We run assembly lines where people lift parts of about 35 kg by hand all shift, and there is no room for fences.
We want a green, padded, six-axis collaborative robot arm that stands on the floor and shares the work with them.

1. Carry 35 kg, with the load's centre of mass up to 100 mm from the centre of the tool face, in any pose, over two shifts.
2. Reach 1,813 mm from the turning axis to the wrist centre, and serve stations all round.
3. At 1 m from that axis, bring the wrist centre anywhere from 500 to 1,900 mm above the floor.
4. Notice a push of 150 N on the arm or its load, and stop. ISO 10218-1 applies; the safety function must meet Category 3, PL d.
5. Stay within 250 mm/s beside people. With the area clear, reach at least 600 mm/s at full stretch.
6. Repeat a position within ±0.1 mm.
7. Moving links must be soft where they can strike a person.
8. Tools mount to ISO 9409-1-63-4-M6 and need one eight-pole M12 socket and one 6 mm air hose.
9. Work with our cabinet: six 200 V servo amplifiers, 90 V brake outputs, 5 V serial encoder lines, two size 16 B plugs.
10. Stand within 750 x 750 mm on M20 floor anchors, and weigh under 1,100 kg.
11. Dry, dusty hall, 5 to 40 °C.
12. We need 400 a year. This is a premium product: safety and uptime come before price.

The maker is a general machine builder with turning, milling, grinding, gear cutting, sheet metal, welding, painting and assembly. It buys in castings of all kinds, forgings, extrusions, printed parts, plastic, rubber and foam mouldings, circuit boards, heat treatment and catalogue drives.

**Design reasoning**

## What 35 kg at full stretch asks

The worst pose is the arm level and straight. With estimated link masses, the shoulder (J2) must hold 9.81 × (35×1.86 + 5×1.70 + 28×1.36 + 34×0.83 + 56×0.37) ≈ 1,580 N m, for load, wrist, forearm, elbow and upper arm. A kilogram at the wrist costs J2 17 N m; one in the upper arm costs about 4.

The lengths follow from the reach. J2 stands 150 forward of J1, the upper arm is 790, and the elbow's 150 rise with the 860 forearm gives 873: 150 + 790 + 873 = 1,813 mm. The required height band is centred on 1,200 mm, so J2 sits at 1,180.

## Choices that set the layout

| Question | Taken | Alternative | Why it loses |
|---|---|---|---|
| Where to feel a touch | one six-load sensor under the arm, two channels | torque sensors in six joints | twelve channels, and no joint feels a push along or through its own axis |
| Holding J2 | motor and reducer alone | spring balancer | a larger reducer carries the load as well; a balancer adds pinch points |
| J1 motor | beside the axis, 4:1 spur stage | on the axis | blocks the cable way |
| J5 and J6 motors | in the forearm | J5 motor on its axis | ends 222 mm from the centre; the padded cheek ends at 127 |
| Upper arm | ductile iron | aluminium | with the same walls it bends about 2.4 times as much |

## Feeling 150 N under a heavy arm

A 42CrMo4 wheel carries everything above it on four legs, 18 wide and 40 high. Slots free the cross bar at each leg's end, so that end can tilt instead of being held stiffly.

A central vertical push of 150 N puts 37.5 N on each leg. At the gauge, 67 mm from the leg's outer end, strain is 37.5×67 / (18×40²/6) / 210,000 = 2.5 millionths. That is small, so half bridges sit on opposite faces of a leg to cancel thermal stretch, and thermistors read hub and rim. Each channel has eight bridges, its own board and its own socket.

An emergency stop is estimated to load the legs to 360 MPa, which a load test must confirm. Nothing stiff may bridge the sensor: guard and skirt are fixed to its upper side, and the rubber seal touches the top plate with a thin lip only.

## Torque, axis by axis

Motor torque is multiplied by the ratio and an assumed efficiency of 0.8, or 0.6 through the wrist gears. Bolt capacity is the friction of the output screws at 0.15. All values are N m.

| Axis | Needs | Motor gives | Reducer rating | Drive peak | Bolts hold |
|---|---|---|---|---|---|
| J1 | 380, to reach 24°/s in 0.3 s | 12×147×0.8 = 1,410 | 980 | 2,400 | 6,600 |
| J2 | 1,580 | 12×171×0.8 = 1,640 | 1,600 | 4,000 | 6,800 |
| J3 | 580 | 6×141×0.8 = 680 | 784 | 1,900 | 3,500 |
| J4 | 71 | 1.9×86×0.8 = 130 | 200 | 350 | 1,700 |
| J5 | 71 | 1.9×100×0.6 = 114 | 118 | 300 | 460 |
| J6 | 34 | 1.9×79×0.6 = 90 | 78 | 156 | 210 |

J5's bolts clamp aluminium. Under bare heads it would limit the preload to about 11 kN a screw, which holds only 320 N m against the drive's peak of 300. A slip would swing the load at people, so hardened 12 mm washers lie under the heads: at 16 kN a screw they give 8×16,000×0.15×0.024 = 460 N m. The reducers bring their own main bearings; their tilting-moment ratings must be confirmed with the suppliers.

The forearm is a tube of 158 with 6 mm walls and two cable windows. With the windows turned to top and bottom, the load's 343×0.59 = 203 N m gives 203,000×64 / 2.31 million ≈ 6 MPa. J3's whole peak of 1,900 N m would give 53 MPa, against a yield of about 165; notches at the window corners and fatigue have to be worked out.

J2 and J3 have steel stop blocks and buffered dogs 2° past their range. J1 turns ±185°, more than a circle, so a fixed stop would cut its range. It has software limits, and threads for an optional stop.

## A wrist driven from behind

Each wrist motor drives a coupling, a shaft, a mitre pair and three spur gears of 32, 44 and 40 teeth. One train runs in each cheek, from the same gear pieces. J5 ends in a flat strain wave reducer; J6 runs along the J5 axis and through another mitre pair to a cycloidal reducer. J6 therefore turns a little when J5 moves, and the controller must correct for it.

## Pieces, materials and processes

At 400 a year, patterns and simple moulds pay; die-casting tools for links this large do not.

| Family | Material | Process and what it asks |
|---|---|---|
| Pedestal, turret, upper arm | ductile iron | sand cast; 1.5° draft, 3 mm stock on machined faces |
| J1 housing | cast iron | sand cast; side cores form the pads |
| Elbow housing, forearm, wrist body | aluminium A356, T6 | sand cast, heat treated, then machined |
| Sensor body | 42CrMo4 | flame cut, ground, milled, nickel plated |
| Base plates | S355 | flame cut, ground, milled |
| Spur gears | 16MnCr5 | hobbed, case-hardened, ground |
| Wrist shafts | 42CrMo4 | turned, ground |
| Cable tubes, trunnion, tool flange | C45 | turned; seal tracks hardened and ground |
| Tilting housing | 6061-T6 | milled from a block |
| Brackets; sensor guard | S355; S235 | laser cut, bent or rolled |
| Soft covers, wrist band, flange collar | polyurethane foam | moulded with its own skin, coloured in the mould |
| Skirt; hatches | ABS | thermoformed; injection moulded |
| Sensor seal; tube liners | NBR; acetal | compression moulded; turned |

Motors with brakes and encoders, reducers, mitre gears, couplings, bearings, seals and connectors are bought.

## Soft skin over iron

The link covers are 12 to 16 mm thick over most of their area. Each screw's shoulder seats on metal and its head holds a steel washer moulded into the foam, so tightening does not crush the pad. Slots over the turret and elbow drums let motor heat out.

The forearm pockets keep 12 mm of foam. Sunk 6 mm deeper they would keep only 6, and 4.5 under a recessed label, so labels are to be printed. A foam collar is glued round the tool flange's rim. It is 7 mm thick, because 80 + 2×7 = 94 mm must pass the 96 mm gap between the cheeks. The slot in the forearm covers starts at 776 mm and clears it at J5's full ±110°, where its edge comes back to 860 − 34 − 44 = 782 mm.

## Cables through turning joints

The harness passes J1 in a 47 mm lined bore and J4 in a 27 mm one. J4 twists 540 mm of free length by 200°, or 370° a metre; the signal cable bears 390°. At J2 and J3 the harness hangs in sleeved loops outside. Nine clamps hold it on both sides of J1 to J4.

## Building and servicing it

1. Stack pedestal, plate, sensor, boards, spacer and top plate.
2. Join J1 housing, reducer and turret on the bench, and lower them on.
3. Add the J2 drive, upper arm, elbow and forearm.
4. Lay the harness, then bolt on the wrist.
5. Fit the connector panel, the covers of wrist, forearm and elbow, then guard, skirt and hatches, and last the covers of turret and upper arm.

Locating pins are pressed into the bare links, so their press load does not pass a reducer's bearings. The J2 and J3 motors come out with their input gears. The tool wiring parts at a plug pair in the forearm, so the wrist comes off. The skirt's foot screws are reached through its hatches.

## Check against the brief

The model below still lacks four changes that protect people: J2's larger reducer, the stops against a squeeze, a sunk resume button and the covers of the cable loops. All of them hold up its release.

| Target | Verdict |
|---|---|
| 35 kg, two shifts | missed: on estimated masses J2 holds the load at 99% of its rating, and lifting takes more than holding; motor heat under foam and main bearings are also to be tested. J2 needs a larger reducer, rated for the 12×210×0.8 = 2,020 N m that the same motor gives at a ratio of 210. The present one fills the turret's ring, so turret, upper arm and covers must be widened with it, clear of the rising harness |
| 1,813 mm, all round | met: 1,813 mm, ±185° |
| 500 to 1,900 mm high | met: J2 works from about −2° to 76°; at its nearest to J2, 1,000 − 150 = 850 mm, the wrist needs J3 at 39° of its 73°, which tighter stops must leave free |
| 150 N, PL d | missed for a squeeze between two links, which cancels out at the sensor: stops and safe zones must keep those gaps too wide to trap anyone; the range this costs has to be worked out, and the cabinet's controller shown to hold such zones to PL d. Other pushes are to be tested; the gauge signal is small, so noise and drift must be worked out first. Category 3, PL d needs a calculation to ISO 13849-1, and the rest of ISO 10218-1 an assessment |
| Speed | 600 mm/s met: J1 gives 0.419×1.813 = 0.76 m/s; the 250 mm/s limit rests on the cabinet's controller, to be tested |
| ±0.1 mm | not shown: at full stretch the play of J1's spur gears alone takes 0.2/88/36.75×1,813 = 0.11 mm of the 0.2 allowed; reducer play and the sensor's flexing have to be added, then tested |
| Soft links | missed at the two cable loops, whose soft covers have to be worked out, and at the elbow's hard resume button, which stands 9 mm proud and must be sunk in foam; the tool flange's collar is only 7 mm thick, so its softness is to be tested |
| Tool connections | met on flange, socket and 6 mm hose; seven of the socket's eight poles are wired, and the buyer must say whether tools use the eighth; a tool plate wider than the 96 mm gap between the cheeks cannot use J5's full ±110° |
| Cabinet | 200 V motors, 90 V brakes, 5 V encoders and two 16 B plugs are as asked; open with the buyer: amplifiers for two motors of 11 A, one of 6 and three of 3, and inputs for the force sensor's two extra M12 cables; to be tested together |
| Floor and mass | met: 650 x 650 mm, twelve M20 anchors, 990 kg; J2's wider shoulder and the loop covers must add less than 110 kg, to be checked once they are drawn |
| Dust, 5 to 40 °C | gear rooms sealed; to be tested |
| 400 a year, premium | processes suit the volume; not costed; uptime not shown until the lives of gears, bearings and cables are worked out |

The weak spots are J2's thin margin, J4's cable twist at 95% of its limit and the cable loops, which can snag. Since they can also catch a person, both loops need smooth, soft covers, whose room through the full travel has to be worked out. J4's cable needs more free length unless a life test at full twist bears it out. The stop dogs' dowels sit between blind holes and are hard to draw out; a way to jack the dogs off has to be worked out.

design.py (build123d, millimetres) builds the pieces and their assembly, and ends with product, the parts list, where each made piece names the folder of its shop programs. Part 1 of 5:

FILE: design.py
"""Six-axis padded collaborative arm: 35 kg payload, 1813 mm reach, force sensor in the base."""
import math
from collections import defaultdict
from dataclasses import dataclass, replace
from functools import cache
from types import SimpleNamespace as Sizes

from build123d import *


# ---------------------------------------------------------------- axes and pose
SHOULDER_X, SHOULDER_Z = 150, 1180
UPPER_ARM, ELBOW_RISE, FOREARM, HAND = 790, 150, 860, 100
PAYLOAD = 35
POSE = dict(J1=20, J2=15.5, J3=12.5, J4=0, J5=62, J6=0)  # J2, J3 and J5 count forward and down
TRAVEL = dict(J1=(-185, 185), J2=(-45, 120), J3=(-185, 73), J4=(-200, 200), J5=(-110, 110), J6=(-450, 450))

BASE = Location()
TURRET = Rot(0, 0, POSE["J1"])
ARM = TURRET * Pos(SHOULDER_X, 0, SHOULDER_Z) * Rot(0, POSE["J2"], 0)
ELBOW = ARM * Pos(0, 0, UPPER_ARM) * Rot(0, POSE["J3"], 0)
FORE = ELBOW * Pos(0, 0, ELBOW_RISE) * Rot(POSE["J4"], 0, 0)
TILT = FORE * Pos(FOREARM, 0, 0) * Rot(0, POSE["J5"], 0)
TOOL = TILT * Rot(POSE["J6"], 0, 0)

# ---------------------------------------------------------------- shop standards
FAR = 1000  # past every piece
STOCK, DRAFT = 3, 1.5  # machining stock of the sand castings; draft of patterns and moulds
LEAD_IN, PILOT = 0.5, 3  # chamfer on seats; depth of a pilot
SEAL_LEAD = Sizes(angle=20, long=3)  # ISO 3601-2 and DIN 3760: the slope over which an O-ring or a lip goes on; its length in a reducer's seat
PLAY, WIDE_PLAY, TIGHT = 0.04, 0.1, 0.02  # clearance of small and large pilots, off the shaft; interference of a pressed ring (half on a journal, a quarter on a thin ring)
PITCH = {3: 0.5, 4: 0.7, 5: 0.8, 6: 1, 8: 1.25, 10: 1.5, 12: 1.75, 16: 2, 20: 2.5}
CLEAR = {3: 3.4, 4: 4.5, 5: 5.5, 6: 6.6, 8: 9, 10: 11, 12: 13.5, 16: 17.5, 20: 22}
CAP_HEAD = {3: (5.5, 2.5), 4: (7, 3), 5: (8.5, 4), 6: (10, 5), 8: (13, 6), 10: (16, 8), 12: (18, 10), 16: (24, 14), 20: (30, 17)}  # ISO 4762: head, key
BUTTON_HEAD = {4: (7.6, 2.2, 2.5), 5: (9.5, 2.75, 3), 6: (10.5, 3.3, 4), 8: (14, 4.4, 5)}  # ISO 7380: head, height, key
SUNK_SCREW = Sizes(d=5, long=16, head=11.2, key=3)  # ISO 10642
GREASE_PLUG = Sizes(d=6, long=8, ring=(6.2, 10, 1), seat=12, flush=4.5)  # a button head on a copper ring; its spot face, and the depth that hides the head
SCREW_LENGTHS = (6, 8, 10, 12, 16, 20, 25, 30, 35, 40, 45, 50, 55, 60, 65, 70, 80, 90, 100, 110, 120, 130)
KEYS = {12: (4, 1.8), 19: (6, 2.8), 22: (6, 2.8)}  # DIN 6885: width, depth in the hub
WAY = {"+X": (1, 0, 0), "-X": (-1, 0, 0), "+Y": (0, 1, 0), "-Y": (0, -1, 0), "+Z": (0, 0, 1), "-Z": (0, 0, -1)}
CENTRE = [(0, 0)]
FIXTURE_HOLE = 8  # for the screws that hold large work on the mill


@dataclass(frozen=True)
class Cut:
    """A machined feature, sunk into the face that looks along "up" at "level". Spots are the two other coordinates.
    Kinds: face, field (size is width and height); spot, pocket, seat, flat, drill, ream, tap, tap through (size is the diameter).
    A sealed seat has the long lead-in of an O-ring; a slanted feature is given in a frame of its own."""

    name: str
    kind: str
    up: str
    level: float
    spots: list
    size: object
    depth: float
    sealed: bool = False
    frame: Location = None

    @property
    def floor(self):
        return self.level - sign(self.up) * self.depth

    @property
    def places(self):
        return [(self.frame or Location()) * facing(self.up, self.level, spot) for spot in self.spots]


def sign(up):
    return 1 if up[0] == "+" else -1


def opposite(up):
    return ("-" if up[0] == "+" else "+") + up[1]


def point(up, level, spot):
    xyz = list(spot)
    xyz.insert("XYZ".index(up[-1]), level)
    return tuple(xyz)


def facing(up, level, spot=(0, 0), spin=0):
    """The place of a part that stands on a face, its z along up."""
    return Plane(point(up, level, spot), x_dir=WAY["+Y" if up[1] == "X" else "+X"], z_dir=WAY[up]).location * Rot(0, 0, spin)


def polar(r, angle):
    return r * math.cos(math.radians(angle)), r * math.sin(math.radians(angle))


def circle_of(pcd, count, start=0):
    return [polar(pcd / 2, start + 360 * k / count) for k in range(count)]


def corners_of(u, v):
    return [(u, v), (-u, v), (-u, -v), (u, -v)]


def seen(up, place, spots):
    """A placed part's own spots, as the piece that carries it has them."""
    return [tuple(v for v, axis in zip((place * Pos(*s)).position, "XYZ") if axis != up[1]) for s in spots]


def faced(name, up, level, size, spots=CENTRE, kind="face", stock=STOCK):
    return Cut(name, kind, up, level + sign(up) * stock, spots, size, stock)


def span(u, v):
    """Size and middle of a rectangle, from its two ranges."""
    return dict(size=(u[1] - u[0], v[1] - v[0]), spots=[(sum(u) / 2, sum(v) / 2)])


def ridge(r):
    """Stock at the parting line, on a cast face that reaches r to each side of it."""
    return math.ceil(STOCK - 0.6 + r * math.tan(math.radians(DRAFT)))


def fixture_holes(up, level, spots, depth):
    return Cut("fixture holes", "drill", up, level, spots, FIXTURE_HOLE, depth)


def passage(threads, level, depth):
    """The clearance holes over a set of threads."""
    return replace(threads, kind="drill", level=level, size=CLEAR[threads.size], depth=depth)


def grease_way(threads, depth):
    return [replace(threads, kind="drill", size=threads.size - PITCH[threads.size], depth=depth), threads]


def plug_seats(threads, depth=GREASE_PLUG.flush):
    return faced("plug seats", threads.up, threads.level, GREASE_PLUG.seat, threads.spots, "flat", depth)


def sunk_screws(high, spots, screw):
    """Counterbored holes through a block that stands on z = 0."""
    return [Cut("counterbores", "flat", "+Z", high, spots, CAP_HEAD[screw][0] + 1, screw + 1), Cut("screw holes", "drill", "+Z", high, spots, CLEAR[screw], high)]


# ---------------------------------------------------------------- the skin
SEAM, PAD_W, PAD_HOLE, COVER_THREAD = 0.5, 26, 12, (5, 11)  # half a seam; a screw's boss, its recess; thread and depth
COVER_SCREW = Sizes(head=(11, 2.7), shoulder=(7, 6), thread=7, slot=(1.2, 1.3))  # DIN 923 M5x6: the shoulder seats on the metal, the head on the insert
INSERT = Sizes(bore=8.4, d=20, t=1.5)  # a steel washer, moulded into the foam under each screw
BUSH = [(30, 9), (44, 3), (30, 12)]  # moulded into the hood, so that the button's nut draws up on metal
PLUG = Sizes(head=(17, 2), stem=(12.3, 5), sink=22)  # shuts a countersunk well on the drum
SKIRT = Sizes(wall=4, foot=496, curve=[(322, 503), (286, 600), (246, 700), (218, 780), (204, 845), (201, 863)], top=892, hatch=(144, 118), hatch_z=631, hatch_r=16, well=(11, 2.5), draft=3, lean=20,
              hump=[(-140, 545, 0), (-228, 545, 20), (-316, 606, 20), (-260, 872, 30), (-140, 891, 0)], hump_half=126, hump_r=16, window=(212, 180), rings=(256, 172), ring_t=8, glue=0.1)
TURRET_PAD = Sizes(wall=14, rim=(202, 897), belt=(212, 960), ledge=(215, 1080), ledge_r=18, drum_r=143, right=-76, left=294, end_r=40,
                   back=[(-22, 1040, 28), (272, 1040, 28), (272, 1315, 56), (-22, 1315, 28)], back_x=-96, back_r=25, blend_r=30,
                   hump=[(-204, 1000), (-204, 1100), (-5, 1300), (110, 1300), (110, 1000)], hump_left=76, hump_r=18,
                   chin=[(120, 958), (224, 958), (256, 1100), (120, 1100)], chin_left=138, chin_r=17, scoop_r=150, ramp=((-150, 1077), (45, 1120)), flute_x=124,
                   window=((-107, -23), (988, 1062)), niche_y=-168, seam_y=(-57, 12), seam_x=58, seam_z=1090, vents=((70, 4), [(SHOULDER_X, 105 + 18 * k) for k in range(6)]))
ARM_PAD = Sizes(wall=16, low_r=145, top_r=138, waist_r=1750, crown_r=2100, crown_y=-296, crown_z=370, inner=[(-80, 150), (-107, 420)], edge_r=28, inner_r=20,
                window_w=66, slit=(4, 108), windows=[(-44, 62), (750, 815)], slot=(126, 30), brows=[[(-270, 108), (-279, 108), (-291, 62), (-264, 62)], [(-262, 690), (-271, 690), (-272, 750), (-252, 750)]])
HOOD = Sizes(wall=14, right=-103, left=168, drum_r=138, edge_r=24, cap_r=133, cap_seam=200, cap_end=283, cap_edge=46, cap_nose=(75, 45, 85), cheek=(156, 50, 104), cheek_r=16,
             facets=[((262, 135, 0), (0.64, 1, 0)), *[((262, -80, ELBOW_RISE), (0.6, -1, lean)) for lean in (0, 0.2)]],
             corners=[(-114, 12, 0), (-106, 226, 26), (70, 274, 120), (262, 274, 30), (262, 28, 0)], belly=(172, 28, 90),
             seam=[(104, 0), (236, ELBOW_RISE)], window=((203, 249), (28, 165)), j3_d=202, j4_d=134, button=(208, 126), boss=(52, 284), vents=((70, 4), [(-20, -20 + 22 * k) for k in range(6)]))
FORE_PAD = Sizes(wall=12, slot=48, slot_x=776, pocket=(570, 884), pocket_h=94, pocket_y=119, pocket_r=22, blends=(2, 3), window=((756, 852), (-36, 36)),
                 wide=127, high=95, edge_r=40, taper=(90, 720), neck=[(266, 78), (288, 88), (325, 95), (365, 112), (420, 150)])
BAND = Sizes(r=104, half=46, flat=80, edge_r=3, vent=(72, 6))

# ---------------------------------------------------------------- bought drives
MOTOR_130 = Sizes(frame=130, corner=162, pilot=110, pilot_h=5, pcd=145, screw=8, flange=12, lengths=(150, 42, 36), shaft=22, shoulder=7, reach=55, tip=8, rotor=70, out=(0, 1, 0), sockets=(23, 12))
MOTOR_100 = Sizes(frame=100, corner=132, pilot=95, pilot_h=4, pcd=115, screw=8, flange=10, lengths=(125, 40, 36), shaft=19, shoulder=6, reach=42, tip=6, rotor=52, out=(0, 1, 0), sockets=(17, 12))
MOTOR_60 = Sizes(frame=60, corner=80, pilot=50, pilot_h=3, pcd=70, screw=5, flange=7, lengths=(92, 32, 26), shaft=12, shoulder=4, reach=30, tip=5, rotor=30, out=(0, 0, -1), sockets=(12, 12))
TERMINAL = Sizes(lift=4.5, wall=2, long=24, nose=8, pitch=(22, 34))  # a motor's two sealed, angled sockets, for power and encoder
THREE_GROUPS = [g + a for g in (30, 150, 270) for a in (-20, 0, 20)]  # between the cranks of a cycloidal reducer
EIGHT = [22.5 + 45 * k for k in range(8)]
R1 = Sizes(od=250, flange=20, bolts=circle_of(232, 12, 15), screw=10, thread=18, body=208, depth=35, out_z=40, out_d=180, out_pcd=140, angles=THREE_GROUPS, out_screw=12, bore=62, hub=(104, 9), spigot=70, in_pcd=88, in_screw=6, core=74)
R2 = Sizes(od=238, flange=22, bolts=circle_of(216, 15, 124.5), screw=10, thread=20, body=192, depth=40, out_z=62, out_d=172, out_pcd=144, angles=THREE_GROUPS, out_screw=12, core=40)
R3 = Sizes(od=190, flange=16, bolts=circle_of(172, 15, 58), screw=8, thread=18, body=148, depth=30, out_z=52, out_d=130, out_pcd=108, angles=THREE_GROUPS, out_screw=10, core=34)
R4 = Sizes(od=160, flange=12, bolts=circle_of(144, 8, 22.5), screw=6, thread=16, body=126, depth=30, out_z=38, out_d=104, out_pcd=86, angles=THREE_GROUPS, out_screw=8, bore=37, hub=(68, 7), spigot=42, in_pcd=56, in_screw=4, core=46)
R5 = Sizes(od=138, flange=10, bolts=circle_of(124, 8, 22.5), screw=5, body=108, depth=0, out_z=38, out_d=72, out_pcd=48, angles=EIGHT, out_screw=6, core=26, neck=13, wave=(62, 12), play=0.02, in_pilot=40, stub_balls=27)
R6 = Sizes(od=88, flange=8, bolts=circle_of(78, 8, 22.5), screw=4, thread=10.5, body=66, depth=26, out_z=23, out_d=60, out_pcd=50, angles=EIGHT, out_screw=4, core=20)
CARRIER_FOOT, DRAW_GRIP = 4, 15  # where a reducer's output begins, over its seat; under the bolt that draws an input gear onto its motor
TUBE_SEAT = 14  # length of the bore in a hollow reducer's output
LARGE_PIN, SMALL_PIN = Sizes(kind="Diamond pin", d=6, long=16, pressed=8, deep=10, angle=70), Sizes(kind="Dowel", d=4, long=10, pressed=6, deep=6, angle=180)  # pressed into a link, it enters a hole in the reducer's output, so the link goes on one way only
J1_SEAT, J2_SEAT, J3_SEAT, J4_SEAT, J6_SEAT = 900, -25, -60, 215, 66
J1_DECK, J2_DECK, J3_DECK, J4_DECK, WRIST_DECK = 1000, 45, 45, 146, 580  # the faces that carry the motors
SHOULDER, J4_AXIS, WRIST_CENTRE = (SHOULDER_X, SHOULDER_Z), (0, ELBOW_RISE), (FOREARM, 0)
O_RINGS = {r.body: (3, -6) for r in (R1, R2, R3, R4)} | {R5.body: (2, 17), R6.body: (2, -6)} | {m.pilot: (cord, (m.pilot_h + 0.2) / 2) for m, cord in ((MOTOR_130, 2), (MOTOR_100, 1.5), (MOTOR_60, 1))}  # bore: cord, place on the spigot
RING_1, RING_4, TRUNNION_RING = FACE_RINGS = (74, 2), (46, 1.5), (68, 1.5)  # O-rings under the flanges of the cable tubes and the trunnion: inside, cord
SQUEEZE = 0.2  # of O-rings and gaskets
SEAL_1, SEAL_4, SEAL_5 = (60, 80, 8), (35, 52, 7), (50, 72, 8)  # DIN 3760
SHAFT_BEARING, IDLER_BEARING, TILT_BEARING, WHEEL_BEARING = (12, 37, 12), (12, 28, 8), (50, 65, 7), (20, 32, 7)  # 6301, 6001, 6810, 6804
MITRE = Sizes(module=1.5, teeth=20, face=6.5, apex=29, hub=(20, 10), bore=12, pin=4, pin_z=6, shaft=17, room=33)

# ---------------------------------------------------------------- gears
BACKLASH = 0.1
J1_WHEEL = Sizes(module=2, teeth=88, face=18, bore=R1.spigot, hub=None)
J1_PINION = Sizes(module=2, teeth=22, face=20, bore=MOTOR_130.shaft, hub=(36, 29))
J4_WHEEL = Sizes(module=1.5, teeth=72, face=12, bore=R4.spigot, hub=None)
J4_PINION = Sizes(module=1.5, teeth=26, face=13, bore=MOTOR_60.shaft, hub=(24, 14))
WRIST_WHEEL = Sizes(module=2, teeth=40, face=10, bore=12, hub=(23, 17), journal=(WHEEL_BEARING[0] + TIGHT / 2, 15.5))
WRIST_IDLER = Sizes(module=2, teeth=44, face=10, bore=25, hub=None)
WRIST_PINION = Sizes(module=2, teeth=32, face=10, bore=12, hub=(20, 17))
END_WASHER = {5: (5.3, 15, 2), 8: (9, 28, 3)}  # DIN 7349, ISO 7094
LOCK_WASHER = (4.3, 8, 0.5)  # DIN 6798 A M4, teeth pressed flat
J5_WASHER = (6.4, 12, 1.6)  # ISO 7089 M6, hardened; spreads the heads of J5's output screws on the aluminium
LINER = Sizes(flare=5, grip=0.1, bead=3, play=0.5, groove=1)  # an acetal bush with a bell mouth, pressed into each end of a cable tube until its bead snaps into the groove in the middle
TUBE_GRIP, TUBE_GAP = 0.06, 0.2  # interference of a cable tube's flange, which stays tight in aluminium to 60 C; room between the tube's shoulder and the reducer's output


def cable_tube(flange, ring, seal, long, bore, nose, lined, bead):
    """Its flange is pressed into the link, and squeezes an O-ring on the reducer's output; the nose, this much thinner a side, opens the seal's lip."""
    (rim, t), groove = flange, ring[1] * (1 - SQUEEZE)
    sleeve = (long + t) // 2 - LINER.bead
    land = (bore, sleeve - LINER.play)
    return Sizes(outside=[(rim + TUBE_GRIP, t), (ring[0], groove - TUBE_GAP), (seal[0], long + TUBE_GAP)], bore=bore, recess=(rim, t + groove), ring=ring, nose=nose,
                 inside=[land, (bore + LINER.groove, t + groove + long - 2 * land[1]), land],
                 liner=[(lined + 2 * LINER.flare + 2, LINER.flare), (bore + LINER.grip, sleeve), (bore + bead, LINER.bead)], lined=lined)


def centres(a, b):
    return a.module * (a.teeth + b.teeth) / 2


def outputs(r):
    return [polar(r.out_pcd / 2, a) for a in r.angles]


def output_threads(r):
    return Cut("output threads", "tap through", "+Z", r.out_z, outputs(r), r.out_screw, 2 * r.out_screw)


def clock_pin(r):
    return LARGE_PIN if r.angles is THREE_GROUPS else SMALL_PIN


def output_dowel(r):
    pin = clock_pin(r)
    return Cut("output dowel", "ream", "+Z", r.out_z, [polar(r.out_pcd / 2, pin.angle)], pin.d, pin.deep)


def output_socket(r, up, floor, place):
    pin = clock_pin(r)
    return Cut("output dowel", "ream", up, floor, seen(up, place, output_dowel(r).spots), pin.d, pin.pressed)


def input_threads(r):
    return Cut("wheel screws", "tap through", "-Z", -r.depth - r.hub[1], circle_of(r.in_pcd, 6), r.in_screw, r.hub[1] - 1)


def wheel_cuts(g, r):
    spots = input_threads(r).spots
    return [fixture_holes("+Z", g.face, circle_of(round(0.75 * g.module * g.teeth), 3, 30), g.face),
            Cut("screw holes", "drill", "+Z", g.face, spots, CLEAR[r.in_screw], g.face), Cut("counterbores", "flat", "+Z", g.face, spots, CAP_HEAD[r.in_screw][0] + 1, g.face / 2)]


def reducer_cuts(r, up, level, place):
    return [Cut("reducer seat", "seat", up, level, seen(up, place, CENTRE), r.body, r.depth + 1, sealed=True), Cut("reducer screws", "tap", up, level, seen(up, place, r.bolts), r.screw, r.thread)]


def motor_threads(m, up, level, place):
    return Cut("motor screws", "tap", up, level, seen(up, place, circle_of(m.pcd, 4, 45)), m.screw, 2 * m.screw + 2)


def motor_cuts(m, up, level, place):
    return [Cut("motor pilot", "seat", up, level, seen(up, place, CENTRE), m.pilot, m.pilot_h + 1), motor_threads(m, up, level, place)]


def output_cuts(r, up, level, place, plate):
    """Pilot recess, bolt holes and dowel hole of a link that sits on a reducer's output."""
    pilot = Cut("output pilot", "seat", up, level, seen(up, place, CENTRE), r.out_d, PILOT)
    return [pilot, Cut("output bolt holes", "drill", up, level, seen(up, place, outputs(r)), CLEAR[r.out_screw], plate + STOCK + 2), output_socket(r, up, pilot.floor, place)]


# ---------------------------------------------------------------- cable brackets
STRIP = Sizes(t=5, wide=20, r=7.5, end=7, holes=(23, 35), corner=4)
SADDLE = Sizes(d=34, t=1.5, wide=16, long=62, pitch=50, squeeze=0.4, slit=0.4)  # presses a split rubber bush round the harness, on the T-shaped head of each cable bracket
LONG_BRACKET, TALL_BRACKET, SHORT_BRACKET, REAR_BRACKET, CAP_BRACKET, COVER_BRACKET, TIE_BAR = 155, 112, 60, 46, 177, 55, 90
POST = Sizes(across=8, stud=8, hump=65, hood=50)  # M5 standoffs that carry a cover
TIE_BAR_HOLES = [(8, 0), (21, 0)]
FOOT_HOLES, REAR_FOOT_HOLES = [[(u + more, 0) for u in STRIP.holes] for more in (0, 42)]
TEE = Sizes(bar=(122, 26), pitch=100, z=-29, y=-244, neck=17, tongue=50, lean=25)
TEE_TONGUE = Pos(0, TEE.neck, -STRIP.r) * Rot(-TEE.lean, 0, 0) * Pos(0, 0, STRIP.r)
CAP_BRACKET_THREAD, COVER_BRACKET_THREAD = [Cut("cover screw", "tap through", "-X", 0, [(0, high - 9)], 5, STRIP.t) for high in (CAP_BRACKET, COVER_BRACKET)]
SADDLE_THREADS = Cut("saddle screws", "tap through", "+Z", 0, [(way * SADDLE.pitch / 2, 0) for way in (-1, 1)], 5, STRIP.t + 2)
TEE_HEAD, TIE_BAR_HEAD = TEE_TONGUE * Pos(0, TEE.tongue - STRIP.wide / 2, STRIP.t), facing("+Z", STRIP.t, (TIE_BAR - STRIP.wide / 2, 0), -90)  # the harness runs along a head's y


def bracket_head(high):
    return facing("-X", 0, (0, high - STRIP.wide / 2), 180)


def bracket_threads(up, level, place, holes=FOOT_HOLES):
    return Cut("bracket screws", "tap", up, level, seen(up, place, holes), 5, 10)


# ---------------------------------------------------------------- base
BASE_SIDE, BASE_CORNER, DOWEL = 650, 25, (12, 40)
DIAMOND = Sizes(land={6: 1, 12: 1.5}, flank=30)  # a relieved pin, which clocks what a pilot or a round dowel centres
PEDESTAL = Sizes(top=295, flange=45, neck=(390, 460), rib=(30, 300), fillet=12)
BOTTOM_PLATE = Sizes(z=(PEDESTAL.top, 340), relief=(500, 6))
SENSOR = Sizes(z=(BOTTOM_PLATE.z[1], 380), d=600, hub=230, leg=18, window=450, bar=200, corner=12, slot=(225, 190, 26))  # 150 N strain the gauges by 2.5 millionths or more; an emergency stop loads the legs to 360 MPa
TOP_PLATE = Sizes(z=(420, 495), d=640)
SENSOR_SEAL = Sizes(wall=3, lip=2, knee=406, reach=314, press=0.7)  # stretched and bonded on the sensor's rim; its lip under the top plate folds at a free knee, and carries a ten-thousandth of the load
BREATHER, CORE_PLUG = Sizes(across=17, high=8), Sizes(d=FIXTURE_HOLE + 0.2, long=4, t=0.75)  # the membrane keeps warm air from lifting the top plate
GUARD = Sizes(z=(345, TOP_PLATE.z[1]), t=2, arc=179.5, screws=(-70, -25, 25, 70), screw_z=470)
GAUGE = Sizes(size=(12, 7, 1.5), r=133, aside=4.5)  # half bridges on opposite faces of a leg make a bridge, which reads bending and cancels thermal stretch
THERMISTOR = Sizes(size=(14, 8, 1.5), hub=(62, 20), rim=(255, 0))
BOARD = Sizes(size=(90, 90), t=1.6, holes=corners_of(38, 38), hole=3.2, standoff=(5.5, 8, 5), bus=(22, 38), notch=(18, 28), notch_r=2)  # one for each channel, stacked on the sensor's hub, where the spacer screens them
GLAND, BUS_CABLE = Sizes(thread=12, pitch=1.5, behind=7, across=15, nut=(6, 13.5), high=21), 4.4
HOUSING = Sizes(z=(TOP_PLATE.z[1], J1_SEAT - R1.out_z + PILOT), flange=(500, 25), cone=(205, 128), wall=10, roof=28, rear=(-205, 230, 706), sides=(215, 136, 736), tower=(-186, 104), ears=(44, 380))
PANEL = Sizes(size=(224, 170), t=4, z=615, window=(188, 134), sockets=[(72, 0), (-3, 0)], battery=(-77, 30), sensors=[(-81, -25), (-54, -25)], air=(-81, -52), earth=(-54, -54), screws=corners_of(84, 76))
SOCKET = Sizes(flange=(43, 113, 4), cutout=(35, 82), screws=corners_of(16, 51.5), high=28, behind=10, pegs=(8, 57, 22, 16), lever=(12, 2, 65, 8))  # size 16 B; its pegs: diameter, width over them, place, height; its levers: width, thickness, reach, grip
BATTERY = Sizes(side=56, high=58, screws=[(0, 32), (0, -32)], ear=(12, 74, 3), hole=12)
BULKHEAD = Sizes(thread=12, across=16, collar=4, front=16, behind=12, nut=(17, 3))
FITTING = Sizes(thread=5, behind=4, d=10, long=18, hose=6)
BUTTON = Sizes(thread=22, hole=22.3, bezel=(30, 6), behind=42, nut=(26, 4))
BUSH_PLACE = Pos(*HOOD.button, HOOD.corners[3][1] - HOOD.wall)
SPACER, LEAD_NOTCH = ([(SENSOR.hub, TOP_PLATE.z[0] - SENSOR.z[1])], 150), (26, 10)
CHANNELS = [Rot(0, 0, a) for a in (0, 180)]
BOARD_PLACES = [turn * Pos(0, 0, SENSOR.z[1] + k * (BOARD.standoff[1] + BOARD.t)) for k, turn in enumerate(CHANNELS)]  # under each board's standoffs
PANEL_PLACE = facing("-X", HOUSING.rear[0], (0, PANEL.z), 180)
J1_OUTPUT = J1_CASE = facing("-Z", J1_SEAT)

CORNER_BOLTS = corners_of(295, 235) + corners_of(235, 295) + corners_of(295, 295)
BRIM_THREADS = Cut("plate bolts", "tap through", "+Z", PEDESTAL.top, CORNER_BOLTS, 20, PEDESTAL.flange)
RING_THREADS = Cut("sensor ring bolts", "tap", "+Z", SENSOR.z[0], circle_of(556, 12, 15), 16, 28)
HUB_THREADS = Cut("sensor hub bolts", "tap through", "+Z", SENSOR.z[1], circle_of(180, 8, 22.5), 16, SENSOR.z[1] - SENSOR.z[0])
HUB_DOWELS = Cut("hub dowels", "ream", "+Z", SENSOR.z[1], [polar(95, a) for a in (45, 135)], DOWEL[0], DOWEL[1] / 2)
SPACER_DOWELS = replace(HUB_DOWELS, name="spacer dowels", level=TOP_PLATE.z[0], spots=[(-x, -y) for x, y in HUB_DOWELS.spots])
HOUSING_THREADS = Cut("housing bolts", "tap", "+Z", TOP_PLATE.z[1], circle_of(456, 4, 45), 16, 28)
RING_DOWELS = Cut("ring dowels", "ream", "+Z", SENSOR.z[0], circle_of(556, 2), DOWEL[0], DOWEL[1] / 2)
HOUSING_DOWELS = Cut("housing dowels", "ream", "+Z", TOP_PLATE.z[1], [polar(230, a) for a in (-25, 25)], DOWEL[0], DOWEL[1] - 12)
STANDOFF_THREADS = Cut("board standoffs", "tap", "+Z", SENSOR.z[1], BOARD.holes, 3, 7)
GLAND_THREADS = Cut("glands", "tap through", "+Z", TOP_PLATE.z[1], [seen("+Z", turn, [BOARD.bus])[0] for turn in CHANNELS], GLAND.thread, 10)
BUS_HOLES = replace(GLAND_THREADS, kind="drill", size=GLAND.thread - GLAND.pitch, depth=TOP_PLATE.z[1] - TOP_PLATE.z[0])
BREATHER_THREAD, BREATHER_HOLE = [replace(cut, name="breather", spots=[(30, -45)]) for cut in (GLAND_THREADS, BUS_HOLES)]
BASE_EARTH = Cut("earth screws", "tap", "+Z", TOP_PLATE.z[1], [(-150, -60), (-150, 60)], 4, 9)
# The seat of the mastering fixture, into which the tool flange is driven to set the zero of all six axes
MASTERING_SEAT = [Cut("mastering dowels", "ream", "+Z", TOP_PLATE.z[1], [(280, -60), (280, 60)], DOWEL[0], 16), Cut("mastering screws", "tap", "+Z", TOP_PLATE.z[1], [(280, -30), (280, 30)], 12, 20)]
# Behind the hatches: for the two transport brackets, which take eyebolts or a lift truck's forks
TRANSPORT_THREADS = [Cut("transport screws", "tap through", up, sign(up) * HOUSING.sides[0], [(x, SKIRT.hatch_z + z) for x, z in corners_of(42, 38)], 12, 22) for up in ("+Y", "-Y")]
# J1 turns past a full circle. Where a cell needs a hard stop, a block is bolted here and a dog under the turret's nose, which leaves 330 degrees
J1_BLOCK_THREADS = Cut("J1 stop screws", "tap through", "+Z", HOUSING.z[1], [(-150, -18), (-150, 18)], 12, HOUSING.roof + STOCK)
PANEL_THREADS = Cut("panel screws", "tap through", "-X", HOUSING.rear[0], seen("-X", PANEL_PLACE, PANEL.screws), 5, 22)
SKIRT_THREADS = [Cut("skirt screws", "tap", "+Z", z, corners_of(*spot), *COVER_THREAD) for z, spot in zip(HOUSING.z, ((18, 274), (10, 182)))]  # under the foot ring and the neck ring
HATCH_THREADS = [Cut("hatch screws", "tap through", up, sign(up) * HOUSING.sides[0], [(x, SKIRT.hatch_z) for x in (-48, 48)], 5, 22) for up in ("+Y", "-Y")]
GUARD_THREAD = Cut("guard screws", "tap", "+Z", 0, CENTRE, *COVER_THREAD)
GUARD_PLACES = [Rot(0, 0, half + a) * facing("+X", TOP_PLATE.d / 2, (0, GUARD.screw_z)) for half in (0, 180) for a in GUARD.screws]


def both_faces(z, size, stock=STOCK):
    return [faced("underside", "-Z", z[0], (size + 4, size + 4), stock=stock), faced("top face", "+Z", z[1], (size + 4, size + 4), stock=stock)]


def dowel_sockets(dowels):
    return replace(dowels, up=opposite(dowels.up), depth=DOWEL[1] - dowels.depth + 1)


PEDESTAL_CUTS = [*both_faces((0, PEDESTAL.top), BASE_SIDE), Cut("anchor holes", "drill", "-Z", 0, CORNER_BOLTS, 24, PEDESTAL.flange), BRIM_THREADS]
BOTTOM_PLATE_CUTS = [Cut("relief under the legs", "pocket", "+Z", SENSOR.z[0], CENTRE, *BOTTOM_PLATE.relief), passage(BRIM_THREADS, SENSOR.z[0], SENSOR.z[0] - PEDESTAL.top), RING_THREADS, RING_DOWELS]
SENSOR_CUTS = [dowel_sockets(RING_DOWELS), passage(RING_THREADS, SENSOR.z[1], SENSOR.z[1] - SENSOR.z[0]), HUB_THREADS, HUB_DOWELS, STANDOFF_THREADS,
               fixture_holes("+Z", SENSOR.z[1], circle_of(490, 4, 45), SENSOR.z[1] - SENSOR.z[0])]
SPACER_CUTS = [replace(c, level=c.level - SENSOR.z[1]) for c in (passage(HUB_THREADS, TOP_PLATE.z[0], TOP_PLATE.z[0] - SENSOR.z[1]), dowel_sockets(HUB_DOWELS), SPACER_DOWELS)]
LEAD_NOTCHES = [Cut("lead notches", "field", "-Z", 0, CENTRE, (SENSOR.hub + LEAD_NOTCH[0], LEAD_NOTCH[0])[::way], LEAD_NOTCH[1]) for way in (1, -1)]
TOP_PLATE_CUTS = [passage(HUB_THREADS, TOP_PLATE.z[1], BUS_HOLES.depth), Cut("counterbores", "flat", "+Z", TOP_PLATE.z[1], HUB_THREADS.spots, 26, 20), HOUSING_THREADS, HOUSING_DOWELS, BASE_EARTH, *MASTERING_SEAT, SKIRT_THREADS[0]]
BASE_BRACKET = facing("+Z", TOP_PLATE.z[1], (SADDLE.d / 2, 0))
TOP_PLATE_CUTS += [bracket_threads("+Z", TOP_PLATE.z[1], BASE_BRACKET), fixture_holes("+Z", TOP_PLATE.z[1], circle_of(540, 4, 30), BUS_HOLES.depth)]
TUBE_1 = cable_tube((80, 9), RING_1, SEAL_1, J1_DECK - 1 - (J1_SEAT - R1.out_z), 52, 2, 47, 0.6)
HOUSING_CUTS = [
    fixture_holes("+Z", HOUSING.z[0] + HOUSING.flange[1] + STOCK, circle_of(470, 4, 35), HOUSING.flange[1] + 2 * STOCK),
    faced("foot", "-Z", HOUSING.z[0], (HOUSING.flange[0],) * 2), faced("top face", "+Z", HOUSING.z[1], **span((HOUSING.tower[0], 135), (-HOUSING.ears[1] / 2 - 2, HOUSING.ears[1] / 2 + 2))), *output_cuts(R1, "+Z", HOUSING.z[1], J1_OUTPUT, HOUSING.roof),
    Cut("tube recess", "seat", "+Z", HOUSING.z[1] - PILOT, CENTRE, *TUBE_1.recess), Cut("cable way", "pocket", "+Z", HOUSING.z[1], CENTRE, TUBE_1.bore + 22, HOUSING.roof + STOCK + 1),
    faced("bolt seats", "-Z", HOUSING.z[1] - HOUSING.roof, 26, seen("-Z", J1_OUTPUT, outputs(R1)), "flat"),
    Cut("foot bolt holes", "drill", "-Z", HOUSING.z[0], HOUSING_THREADS.spots, CLEAR[16], HOUSING.flange[1] + STOCK), dowel_sockets(HOUSING_DOWELS),
    faced("foot bolt seats", "+Z", HOUSING.z[0] + HOUSING.flange[1], 30, HOUSING_THREADS.spots, "flat"),
    PANEL_THREADS, SKIRT_THREADS[1], *HATCH_THREADS, *TRANSPORT_THREADS, J1_BLOCK_THREADS]
HOUSING_CORED = [faced("panel face", "-X", HOUSING.rear[0], (PANEL.size[0] + 40, PANEL.size[1] + 20), [(0, PANEL.z + 5)], "field", 9), Cut("panel window", "field", "-X", HOUSING.rear[0], [(0, PANEL.z)], PANEL.window, 24),
                 *[faced("hatch pad", c.up, c.level, (170, 200), [(0, SKIRT.hatch_z)], "field", 10) for c in HATCH_THREADS]]

# ---------------------------------------------------------------- turret
TURRET_BODY = Sizes(d=270, ring=244, ring_left=26, web=[(52, 985), (60, 1180), (236, 1096), (128, 940), (110, 940)], web_half=22, lobe=((-84, 60), (920, J1_DECK + 8)), lobe_end=182, lobe_r=187, boss=26, boss_y=138, boss_z=915,
                    nose=((110, 180), (J1_SEAT - 4, 930)), nose_half=36, flat=120.5)
J1_MOTOR_AT = polar(centres(J1_WHEEL, J1_PINION), 96)
J1_MOTOR = facing("-Z", J1_DECK, J1_MOTOR_AT, 90)
J2_CASE, J2_MOTOR = facing("-Y", J2_SEAT, SHOULDER), facing("-Y", J2_DECK, SHOULDER, 90)
TURRET_BRACKET, TURRET_BAR = facing("+Z", J1_DECK, (0, -31), -90), facing("+Z", J1_DECK, (-65, -82), -90)
TURRET_RIGHT_THREADS = [Cut("cover screws", "tap", "-Y", -TURRET_BODY.boss_y, [(x, TURRET_BODY.boss_z) for x in (-78, 94)], *COVER_THREAD)]
TURRET_LEFT_THREADS = [Cut("cover screw", "tap", "+Y", TURRET_BODY.boss_y, [(94, TURRET_BODY.boss_z)], *COVER_THREAD), Cut("cover screws", "tap", "+Y", TURRET_BODY.lobe_end, [(-10, 982), (-10, 935)], *COVER_THREAD)]
TURRET_FRONT_THREADS = [Cut("cover screw", "tap", "+X", x, [(y, TURRET_BODY.boss_z)], *COVER_THREAD) for x, y in ((104, -114), (TURRET_BODY.nose[0][1] - STOCK, -25))]
J1_DOG_THREADS = replace(J1_BLOCK_THREADS, up="-Z", level=J1_SEAT, spots=[(-x, y) for x, y in J1_BLOCK_THREADS.spots], depth=TURRET_BODY.nose[1][1] - J1_SEAT)
WINDOW_BRACKET, HUMP_BRACKET = facing("+Z", J1_DECK, (2, -140), 90), facing("+Z", J1_DECK, (-60, -48))
HUMP_POST = Cut("cover post", "tap", "+Z", J1_DECK, [(-26, -122)], *COVER_THREAD)
CHIN_POST = Cut("cover post", "tap", "+X", 170, [(-8, 1020)], *COVER_THREAD)
WINDOW_THREAD = replace(COVER_BRACKET_THREAD, frame=WINDOW_BRACKET)
HUMP_THREADS = [replace(CAP_BRACKET_THREAD, frame=HUMP_BRACKET), replace(HUMP_POST, level=J1_DECK + POST.hump)]
DRUM_RAIL = Sizes(lean=45, t=6, y=(-58, 91), screws=[(0, -12), (0, 12)])  # carries the drum of the left cover, on a flat of the shoulder ring
DRUM_RAIL_PLACE = Pos(SHOULDER_X, 0, SHOULDER_Z) * Rot(0, DRUM_RAIL.lean, 0) * Pos(0, 0, TURRET_BODY.flat)
DRUM_RAIL_SEAT = [faced("rail seat", "+Z", 0, (60, 60)), Cut("rail screws", "tap", "+Z", 0, DRUM_RAIL.screws, SUNK_SCREW.d, 12)]
DRUM_THREADS = Cut("cover screws", "tap through", "+Z", DRUM_RAIL.t, [(0, -48), (0, 81)], COVER_THREAD[0], DRUM_RAIL.t)
DRUM_PAD = TURRET_PAD.drum_r - TURRET_BODY.flat - DRUM_RAIL.t  # foam over the rail
J1_GEAR_ROOM = Cut("gear room", "pocket", "-Z", J1_SEAT + R1.depth + 1, CENTRE, 190, 32)
TURRET_GREASE = Cut("grease way", "tap through", "-Y", -TURRET_BODY.boss_y, [(0, 952)], 6, 10)
SHOULDER_GREASE = Cut("grease way", "tap through", "+Y", TURRET_BODY.ring_left - 2, [(SHOULDER_X + 84, SHOULDER_Z)], 6, 13)
TURRET_VENTS = [Cut("grease outlet", "tap through", "+Z", J1_DECK, [(-35, -65)], 6, 10), replace(SHOULDER_GREASE, name="grease outlet", spots=[(SHOULDER_X - 84, SHOULDER_Z)])]
TURRET_CUTS = [
    fixture_holes("+Z", J1_DECK + 8, [polar(120, a) for a in (180, 210, 300)], J1_DECK - J1_SEAT + 16),
    faced("J1 flange face", "-Z", J1_SEAT, **span((-145, 190), (-145, 145)), stock=ridge(TURRET_BODY.d / 2)), *reducer_cuts(R1, "-Z", J1_SEAT, J1_CASE), J1_GEAR_ROOM,
    Cut("seal seat", "seat", "-Z", J1_GEAR_ROOM.floor, CENTRE, *SEAL_1[1:]), Cut("tube way", "pocket", "-Z", J1_GEAR_ROOM.floor + SEAL_1[2], CENTRE, SEAL_1[0] + 2, 33),
    faced("J1 motor face", "+Z", J1_DECK, **span(TURRET_BODY.lobe[0], (42, 196)), kind="field", stock=9), *motor_cuts(MOTOR_130, "+Z", J1_DECK, J1_MOTOR), Cut("pinion room", "pocket", "+Z", J1_DECK, [J1_MOTOR_AT], 54, 70),
    faced("bracket pad", "+Z", J1_DECK, **span((-90, 14), (-150, -20)), kind="field", stock=8), bracket_threads("+Z", J1_DECK, TURRET_BRACKET), bracket_threads("+Z", J1_DECK, TURRET_BAR, TIE_BAR_HOLES),
    faced("J2 flange face", "-Y", J2_SEAT, TURRET_BODY.ring + 4, [SHOULDER], "spot"), *reducer_cuts(R2, "-Y", J2_SEAT, J2_CASE),
    faced("J2 motor face", "+Y", J2_DECK, 190, [SHOULDER], "spot"), *motor_cuts(MOTOR_130, "+Y", J2_DECK, J2_MOTOR), Cut("input gear way", "pocket", "+Y", J2_DECK, [SHOULDER], 60, 34),
    *[faced("boss", c.up, c.level, 36, c.spots, "flat") for c in (*TURRET_RIGHT_THREADS, *TURRET_LEFT_THREADS, TURRET_GREASE)], *TURRET_RIGHT_THREADS, *TURRET_LEFT_THREADS,
    *grease_way(TURRET_GREASE, 45), *grease_way(TURRET_VENTS[0], 34),
    faced("grease seats", "+Y", SHOULDER_GREASE.level, 14, SHOULDER_GREASE.spots + TURRET_VENTS[1].spots, "flat"), SHOULDER_GREASE, TURRET_VENTS[1],
    *[bracket_threads("+Z", J1_DECK, p) for p in (WINDOW_BRACKET, HUMP_BRACKET)], HUMP_POST, J1_DOG_THREADS,
    *[faced("boss", "+X", c.level, **span(y, (885, 945)), kind="field", stock=4) for c, y in zip(TURRET_FRONT_THREADS, ((-155, -98), (-50, 50)))], *TURRET_FRONT_THREADS,
    faced("post seat", "+X", CHIN_POST.level, 14, CHIN_POST.spots, "flat", 20), CHIN_POST]

# ---------------------------------------------------------------- upper arm
ARM_BODY = Sizes(low_r=122, top_r=103, waist_r=1800, parting=-165, inner=-128, under_skin=42, wall=8, plates=(24, 22), cups=(212, 176), mouths=(196, 150), slot=(44, 180), boss=18, post=22, rib_y=-200)
J2_FACE, J3_FACE = J2_SEAT - R2.out_z + PILOT, J3_SEAT - R3.out_z + PILOT
J2_FLOOR, J3_FLOOR = J2_FACE - ARM_BODY.plates[0], J3_FACE - ARM_BODY.plates[1]
J2_OUTPUT, J3_OUTPUT = facing("-Y", J2_SEAT), facing("-Y", J3_SEAT, (0, UPPER_ARM))
ARM_BRACKET = facing("-Y", J3_FLOOR, (0, UPPER_ARM + 8), 90)
ARM_EARTH = Cut("earth screw", "tap", "-Y", J3_FLOOR, [(24, UPPER_ARM)], 4, 9)
ARM_COVER_THREADS = [Cut("cover screws", "tap through", "-Y", y, [(-39, z), (39, z)], 5, 18) for y, z in ((-246, 131), (-260, 398), (-238, 668))]
ARM_COVER_THREADS.append(Cut("cover screws", "tap through", "+Y", ARM_BODY.inner + 3, [(x, z) for z in (165, 250, 417) for x in (-13, 13)], 5, 12))
TEE_THREADS = Cut("tee plate screws", "tap", "-Y", TEE.y, [(s * TEE.pitch / 2, TEE.z) for s in (-1, 1)], 6, 15)
DOG = Sizes(size=(44, 20, 23), corner=2, screws=[(-13.5, 0), (13.5, 0)], screw=6, pad=(16, 18, 3), dowel=(12, 32), proud=15)  # its dowel takes the blow, and is shut in between two blind holes
OVERRUN = 2  # degrees from the end of an axis's range to its buffer
STOPS = {"J2": Sizes(r=R2, block=(9, 10, 11, 12, 13, 14, 0), free=9, dog=facing("+Y", J2_FACE, (0, -math.hypot(*R2.bolts[0])))),  # the reducer screws that hold the block; the pitches that it leaves free
         "J3": Sizes(r=R3, block=(13, 14, 0), free=13, dog=facing("+Y", J3_FACE, (0, UPPER_ARM - math.hypot(*R3.bolts[0]))))}
BLOCK = Sizes(wide=22, gap=2, corner=1.5)
DOG_PINS = [Cut("dog dowel", "ream", "+Y", s.dog.position.Y, seen("+Y", s.dog, CENTRE), DOG.dowel[0], DOG.dowel[1] - DOG.proud) for s in STOPS.values()]
DOG_THREADS = [Cut("dog screws", "tap", "+Y", s.dog.position.Y, seen("+Y", s.dog, DOG.screws), DOG.screw, 12) for s in STOPS.values()]
DOG_CUTS = [*sunk_screws(DOG.size[2], DOG.screws, DOG.screw), Cut("dowel hole", "ream", "-Z", 0, CENTRE, DOG.dowel[0], DOG.proud + 0.3)]
ARM_CUTS = [
    fixture_holes("+Y", ARM_BODY.inner, [(x, z) for x in (-36, 36) for z in (190, 620)], 128),
    faced("J2 face", "+Y", J2_FACE, (250, 250)), faced("J3 face", "+Y", J3_FACE, (210, 210), [(0, UPPER_ARM)]),
    *output_cuts(R2, "+Y", J2_FACE, J2_OUTPUT, ARM_BODY.plates[0]), *output_cuts(R3, "+Y", J3_FACE, J3_OUTPUT, ARM_BODY.plates[1]), *DOG_PINS, *DOG_THREADS,
    faced("J2 bolt seats", "-Y", J2_FLOOR, 22, seen("-Y", J2_OUTPUT, outputs(R2)), "flat"), faced("J3 floor", "-Y", J3_FLOOR, 130, [(0, UPPER_ARM)], "spot"),
    *[faced("bosses", c.up, c.level, 28, c.spots, "flat") for c in (*ARM_COVER_THREADS, TEE_THREADS)], *ARM_COVER_THREADS, TEE_THREADS, bracket_threads("-Y", J3_FLOOR, ARM_BRACKET), ARM_EARTH]

# ---------------------------------------------------------------- elbow housing
ELBOW_BODY = Sizes(ring=200, barrel=164, hollow=(124, 20), web=[(20, 90), (160, 114), (160, 80), (208, 80), (208, 6), (60, -72)], web_half=22, recess=[(106, -30), (152, -6), (152, 66), (106, 66)], lobe=((J4_DECK - 6, 196), (114, 186)), lobe_end=110,
                   fin=((-81, -40), (50, 116)), fin_half=13, pad=((164, 205), (40, 64)), pad_y=-27, keel=((-40, 40), (-106, -85)), crest=((156, 210), (222, 239)))
J3_CASE, J3_MOTOR = facing("-Y", J3_SEAT), facing("-Y", J3_DECK, spin=-90)
J4_MOTOR_AT = (centres(J4_WHEEL, J4_PINION), ELBOW_RISE)
J4_CASE, J4_MOTOR = facing("+X", J4_SEAT, J4_AXIS), facing("+X", J4_DECK, J4_MOTOR_AT, 90)
DECK_BAR = facing("+Y", J3_DECK, (30, 68))
ELBOW_BRACKET, J4_BRACKET = facing("-Y", ELBOW_BODY.pad_y, (210, 52), 180), facing("+Y", J3_DECK, (-60, ELBOW_RISE - SADDLE.d / 2), 90)
CAP_BRACKETS = [facing("+Y", J3_DECK, spin=a) * Pos(-112, 0) for a in (180, 0, -90)]
CAP_THREADS = [replace(CAP_BRACKET_THREAD, frame=p) for p in CAP_BRACKETS]
HOOD_THREADS = [Cut("hood screws", "tap", "+Z", ELBOW_BODY.crest[1][1] - STOCK, [(168, 0), (198, 0)], *COVER_THREAD), Cut("hood screw", "tap", "-X", ELBOW_BODY.fin[0][0] + STOCK, [(0, 105)], *COVER_THREAD)]
HOOD_POSTS = [Cut("cover post", "tap", up, level, [spot], *COVER_THREAD) for up, level, spot in (("+X", 191, (97, 170)), ("+Y", ELBOW_BODY.lobe_end - STOCK, (182, 126)))]
HOOD_FIXINGS = [*HOOD_THREADS, *[replace(post, level=post.level + POST.hood) for post in HOOD_POSTS]]
BELLY_THREADS = [Cut("belly screws", "tap", "-Z", ELBOW_BODY.keel[1][0] + STOCK, [(-25, 0), (25, 0)], *COVER_THREAD), Cut("belly screw", "tap", "+X", ELBOW_BODY.web[3][0] - STOCK, [(0, 18)], *COVER_THREAD)]
J4_GEAR_ROOM = Cut("gear room", "pocket", "+X", J4_SEAT - R4.depth - 1, [J4_AXIS], 116, 20)
ELBOW_GREASE = [Cut("J3 grease way", "tap through", "-Z", BELLY_THREADS[0].level, CENTRE, 6, 10), Cut("J4 grease way", "tap through", "+Z", HOOD_THREADS[0].level - GREASE_PLUG.flush, [(180, 0)], 6, 10),
                Cut("J3 grease outlet", "tap through", "+Y", J3_DECK, [(0, 56)], 6, 10), Cut("J4 grease outlet", "tap through", "-Y", -75, [(174, ELBOW_RISE - 25)], 6, 10)]

ELBOW_CUTS = [
    fixture_holes("+X", J4_SEAT + 6, seen("+X", J4_CASE, [polar(73, a) for a in (45, 135, 180)]), J4_SEAT - J4_DECK + 12),
    faced("J3 flange face", "-Y", J3_SEAT, ELBOW_BODY.ring + 4, kind="spot"), *reducer_cuts(R3, "-Y", J3_SEAT, J3_CASE),
    faced("bracket pad", "-Y", ELBOW_BODY.pad_y, **span((150, 226), (30, 66)), kind="field"), bracket_threads("-Y", ELBOW_BODY.pad_y, ELBOW_BRACKET),
    faced("J3 motor face", "+Y", J3_DECK, ELBOW_BODY.ring + 4, kind="spot"), *motor_cuts(MOTOR_100, "+Y", J3_DECK, J3_MOTOR), Cut("input gear way", "pocket", "+Y", J3_DECK, CENTRE, 50, 27),
    *[bracket_threads("+Y", J3_DECK, p) for p in CAP_BRACKETS], bracket_threads("+Y", J3_DECK, DECK_BAR, TIE_BAR_HOLES), bracket_threads("+Y", J3_DECK, J4_BRACKET, REAR_FOOT_HOLES),
    faced("J4 flange face", "+X", J4_SEAT, (170, 170), [J4_AXIS], stock=ridge(ELBOW_BODY.barrel / 2)), *reducer_cuts(R4, "+X", J4_SEAT, J4_CASE), J4_GEAR_ROOM,
    Cut("seal seat", "seat", "+X", J4_GEAR_ROOM.floor, [J4_AXIS], *SEAL_4[1:]), Cut("tube way", "pocket", "+X", J4_GEAR_ROOM.floor - SEAL_4[2], [J4_AXIS], SEAL_4[0] + 2, 18),
    faced("J4 motor face", "-X", J4_DECK, MOTOR_60.corner + 2, [J4_MOTOR_AT], "spot", 7), *motor_cuts(MOTOR_60, "-X", J4_DECK, J4_MOTOR), Cut("pinion room", "pocket", "-X", J4_DECK, [J4_MOTOR_AT], 46, 37),
    faced("crest", "+Z", HOOD_THREADS[0].level, **span((150, 215), (-16, 16))), faced("keel", "-Z", BELLY_THREADS[0].level, (90, 32)),
    *[faced("boss", c.up, c.level, 36, c.spots, "flat") for c in (HOOD_THREADS[1], BELLY_THREADS[1])], *HOOD_THREADS, *BELLY_THREADS, *[faced("post seat", c.up, c.level, 14, c.spots, "flat") for c in HOOD_POSTS], *HOOD_POSTS,
    faced("plug seat", "-Y", ELBOW_GREASE[3].level, 14, ELBOW_GREASE[3].spots, "flat", 6), plug_seats(ELBOW_GREASE[1]), *[cut for c, depth in zip(ELBOW_GREASE, (47, 28, 28, 26)) for cut in grease_way(c, depth)]]

# ---------------------------------------------------------------- forearm and wrist
ROOT_FACE = J4_SEAT + R4.out_z - PILOT
FORE_BODY = Sizes(root=(128, 325), tube=(158, 385), wall=6, plate=15, flange=(178, 162, 14), flange_r=28, window=((440, 548), (-46, 46)), window_r=30, crest=((318, 386), (-22, 22)), crest_z=80, boss=(315, 16, 74))
ROOT_FLOOR = ROOT_FACE + FORE_BODY.plate
J4_OUTPUT, FORE_BRACKET = facing("+X", J4_SEAT), facing("+X", ROOT_FLOOR, (0, 14), 90)
TUBE_4 = cable_tube((50, 5), RING_4, SEAL_4, J4_SEAT + R4.out_z - J4_DECK + 8, 30, 1.5, 27, 0.35)
WASHER_PLATE = Sizes(wide=19, t=4, seat=22)  # spreads each three of the forearm's bolts on the aluminium
WRIST = Sizes(flange=16, spine=54, beam=(679, 728), gap=48, face=94, floor=62, rear=648, r=79, corner=14, gasket=1, lid=5, rooms=(139, 96, 72))
APEX_X, APEX_Z = FOREARM - 156.5, 33.5  # where the drive shafts meet the cross shafts: J5 below and to the right, J6 above and to the left
LID_FACE = WRIST.face + WRIST.gasket * (1 - SQUEEZE) + WRIST.lid
TRAIN = {up: [WRIST_CENTRE, tuple(Vector(WRIST_CENTRE) + (Vector(APEX_X, sign(up) * APEX_Z) - Vector(WRIST_CENTRE)).normalized() * centres(WRIST_WHEEL, WRIST_IDLER))[:2], (APEX_X, sign(up) * APEX_Z)] for up in ("-Y", "+Y")}
WRIST_MOTORS = {up: facing("+X", WRIST_DECK, (0, sign(up) * APEX_Z), 90 - 90 * sign(up)) for up in TRAIN}
J5_CASE, J5_OUTPUT, J6_CASE = facing("+Y", -WRIST.floor - R5.flange, WRIST_CENTRE), facing("+Y", -WRIST.floor - R5.flange), facing("+X", J6_SEAT)
RETAINER = Sizes(d=58, bore=31, t=2, screws=circle_of(47, 3, 60))
# The trunnion's journal slides in its bearing, and its pilot is loose: it centres itself on the bearing before its screws are tightened.
TRUNNION = Sizes(start=26, outside=[(TILT_BEARING[0] - PLAY / 2, 21), (TRUNNION_RING[0] - 3 * WIDE_PLAY, 15), (94, 8)], inside=[(MITRE.room, 3), (SHAFT_BEARING[1], 33), (60, 8)], screws=circle_of(81, 6), nose=1.2)
INPUT_FLANGE = Sizes(outside=[(R5.in_pilot - PLAY / 2, 3), (94, 3), (R5.in_pilot, 3)], bore=WHEEL_BEARING[1] + 0.01)  # carries the bearing beside the teeth of the J5 wheel; the outer ring floats in it
INPUT_FLANGE_THREADS = Cut("input flange screws", "tap", "-Z", 0, circle_of(84, 4, 45), 4, 9)
INPUT_FLANGE_HOLES = passage(replace(INPUT_FLANGE_THREADS, up="+Z"), sum(long for _, long in INPUT_FLANGE.outside[:2]), INPUT_FLANGE.outside[1][1])
TRUNNION_CUTS = [Cut("screw holes", "drill", "+Z", 44, TRUNNION.screws, CLEAR[5], 8), Cut("retainer screws", "tap", "+Z", WRIST.floor - TRUNNION.start, RETAINER.screws, 4, 9)]
COUPLING = Sizes(d=25, hub=11, gap=12, spider=10, screw=(-9, 4, 10))  # size 12; its M3 clamp screw: place, seat and length
JOURNAL, HUB_SEAT = SHAFT_BEARING[0] + TIGHT / 2, MITRE.bore - PLAY / 2  # ground: m5 under the bearings, a slip fit under the hubs
SHAFT_END = WRIST_DECK + MOTOR_60.reach + COUPLING.gap
REAR_BEARING, FRONT_BEARING = SHAFT_END + COUPLING.hub + 1, APEX_X - MITRE.apex - SHAFT_BEARING[2]
DRIVE_SHAFT = [(HUB_SEAT, REAR_BEARING - SHAFT_END), (JOURNAL, SHAFT_BEARING[2]), (16, FRONT_BEARING - REAR_BEARING - SHAFT_BEARING[2]), (JOURNAL, SHAFT_BEARING[2]), (HUB_SEAT, MITRE.shaft)]
DRIVE_SHAFT_PIN = APEX_X - MITRE.apex + MITRE.pin_z - SHAFT_END
CROSS_SHAFT = [(HUB_SEAT, MITRE.shaft), (JOURNAL, SHAFT_BEARING[2]), (16, WRIST.floor - MITRE.apex - 2 * SHAFT_BEARING[2]), (JOURNAL, SHAFT_BEARING[2]), (HUB_SEAT, WRIST_PINION.hub[1] + WRIST_PINION.face - 0.5)]
SHAFT_KEY, SHORT_KEY = Sizes(long=14, z=58, deep=2.5), Sizes(long=8, z=6, deep=2.5)
SHAFT_TIP = Cut("end screw", "tap", "+Z", sum(long for _, long in CROSS_SHAFT), CENTRE, 5, 9.5)
J5_TIP = R5.flange - WRIST_WHEEL.hub[1] - WRIST_WHEEL.face + 0.5
IDLER_BORE = [(WRIST_IDLER.bore, WRIST_IDLER.face - IDLER_BEARING[2]), (IDLER_BEARING[1] - TIGHT, IDLER_BEARING[2])]
SLEEVE = Sizes(d=SHAFT_BEARING[1] - 0.2, bore=31, long=REAR_BEARING - WRIST_DECK - MOTOR_60.pilot_h - 0.2)
IDLER_PIN = [(10 - PLAY / 2, 4), (16, 19), (IDLER_BEARING[0] - PLAY / 2, IDLER_BEARING[2] - 0.2)]
TILT_BODY = Sizes(half=45, corner=12, wall=10, room=61, way=40, bearing=29.5, grip=0.032)  # the bearing stays tight in the aluminium to 60 C; cold, the fit takes up 0.02 of its C3 clearance
FLANGE = Sizes(d=80, recess=(40, 6), pcd=63, screw=6, pin=6, long=HAND - J6_SEAT - R6.out_z + PILOT, seat=6)  # ISO 9409-1-63-4-M6
FLANGE_STEPS = ([(FLANGE.d, FLANGE.long)], [(R6.out_d, PILOT), (24, FLANGE.long - PILOT - FLANGE.recess[1]), FLANGE.recess])
COLLAR = Sizes(d=94, z=(LEAD_IN, FLANGE.long - LEAD_IN), edge_r=3)  # soft rim of the tool flange; passes between the cheeks with 1 to spare on each side
# Socket and air fitting look along the arm, under the block's rounded top, 7 below the foam round the pocket; the tool takes an angled plug.
OUTLET = Sizes(x=(784, 800), z=30, high=20, corner=4, edge_r=3, screws=[(792, -22), (792, 22)], socket=(LID_FACE + 9.5, 7), air=(LID_FACE + 7, -11))

WRIST_THREADS = Cut("wrist bolts", "tap through", "-X", WRIST_DECK, corners_of(75, 55), 8, WRIST.flange + 2)
WRIST_DOWELS = Cut("dowels", "ream", "-X", WRIST_DECK, [(79, 30), (-79, -30)], 6, 8)
FORE_COVER_THREADS = [Cut("cover screws", "tap through", up, sign(up) * FORE_BODY.crest_z, [(x, y) for x in (330, 374) for y in (-13, 13)], 5, 26) for up in ("+Z", "-Z")]
FORE_COVER_THREADS += [Cut("cover screw", "tap through", up, sign(up) * FORE_BODY.boss[2], [(FORE_BODY.boss[0], 0)], 5, 18) for up in TRAIN]
WRIST_COVER_THREADS = [Cut("cover screws", "tap", up, sign(up) * WRIST.r, [(718, y) for y in (-13, 13)], *COVER_THREAD) for up in ("+Z", "-Z")]
LID_SPOTS = [tuple(Vector(WRIST_CENTRE) + Vector(polar(74.3, a)))[:2] for a in (-90, -30, 30, 90)] + [(x, s * z) for x, z in ((795, 74), (725, 74), (658, 69)) for s in (-1, 1)]
LID_THREADS = {up: Cut("lid screws", "tap", up, sign(up) * WRIST.face, LID_SPOTS, 4, 9) for up in TRAIN}
CHEEK_THREADS = Cut("cover screws", "tap through", "-Y", -LID_FACE, [(659, 37), (FOREARM, -37)], 5, WRIST.lid + WRIST.gasket + 0.5)
THIN_SEAT = 1.5  # of the plugs in the walls of the spur gear rooms
WRIST_GREASE = Cut("grease plugs", "tap through", "+X", FOREARM + WRIST.r - THIN_SEAT, [(y, 0) for y in (-76, 76)], 6, 10)
WRIST_VENTS = [Cut("grease outlet", "tap through", up, sign(up) * (WRIST.r - THIN_SEAT), [(APEX_X - 8, sign(up) * WRIST_GREASE.spots[1][0])], 6, 11) for up in ("+Z", "-Z")]
MITRE_GREASE = [Cut("mitre grease ways", "tap through", up, sign(up) * (WRIST.r - GREASE_PLUG.flush), [(APEX_X - 19, 0), (APEX_X, sign(up) * 22)], 6, 10) for up in ("+Z", "-Z")]  # an inlet and an outlet for each mitre pair
TILT_GREASE = [Cut("mitre grease way", "tap through", up, sign(up) * (TILT_BODY.half - GREASE_PLUG.flush), [(8, 0)], 6, 13) for up in ("+Z", "-Z")]
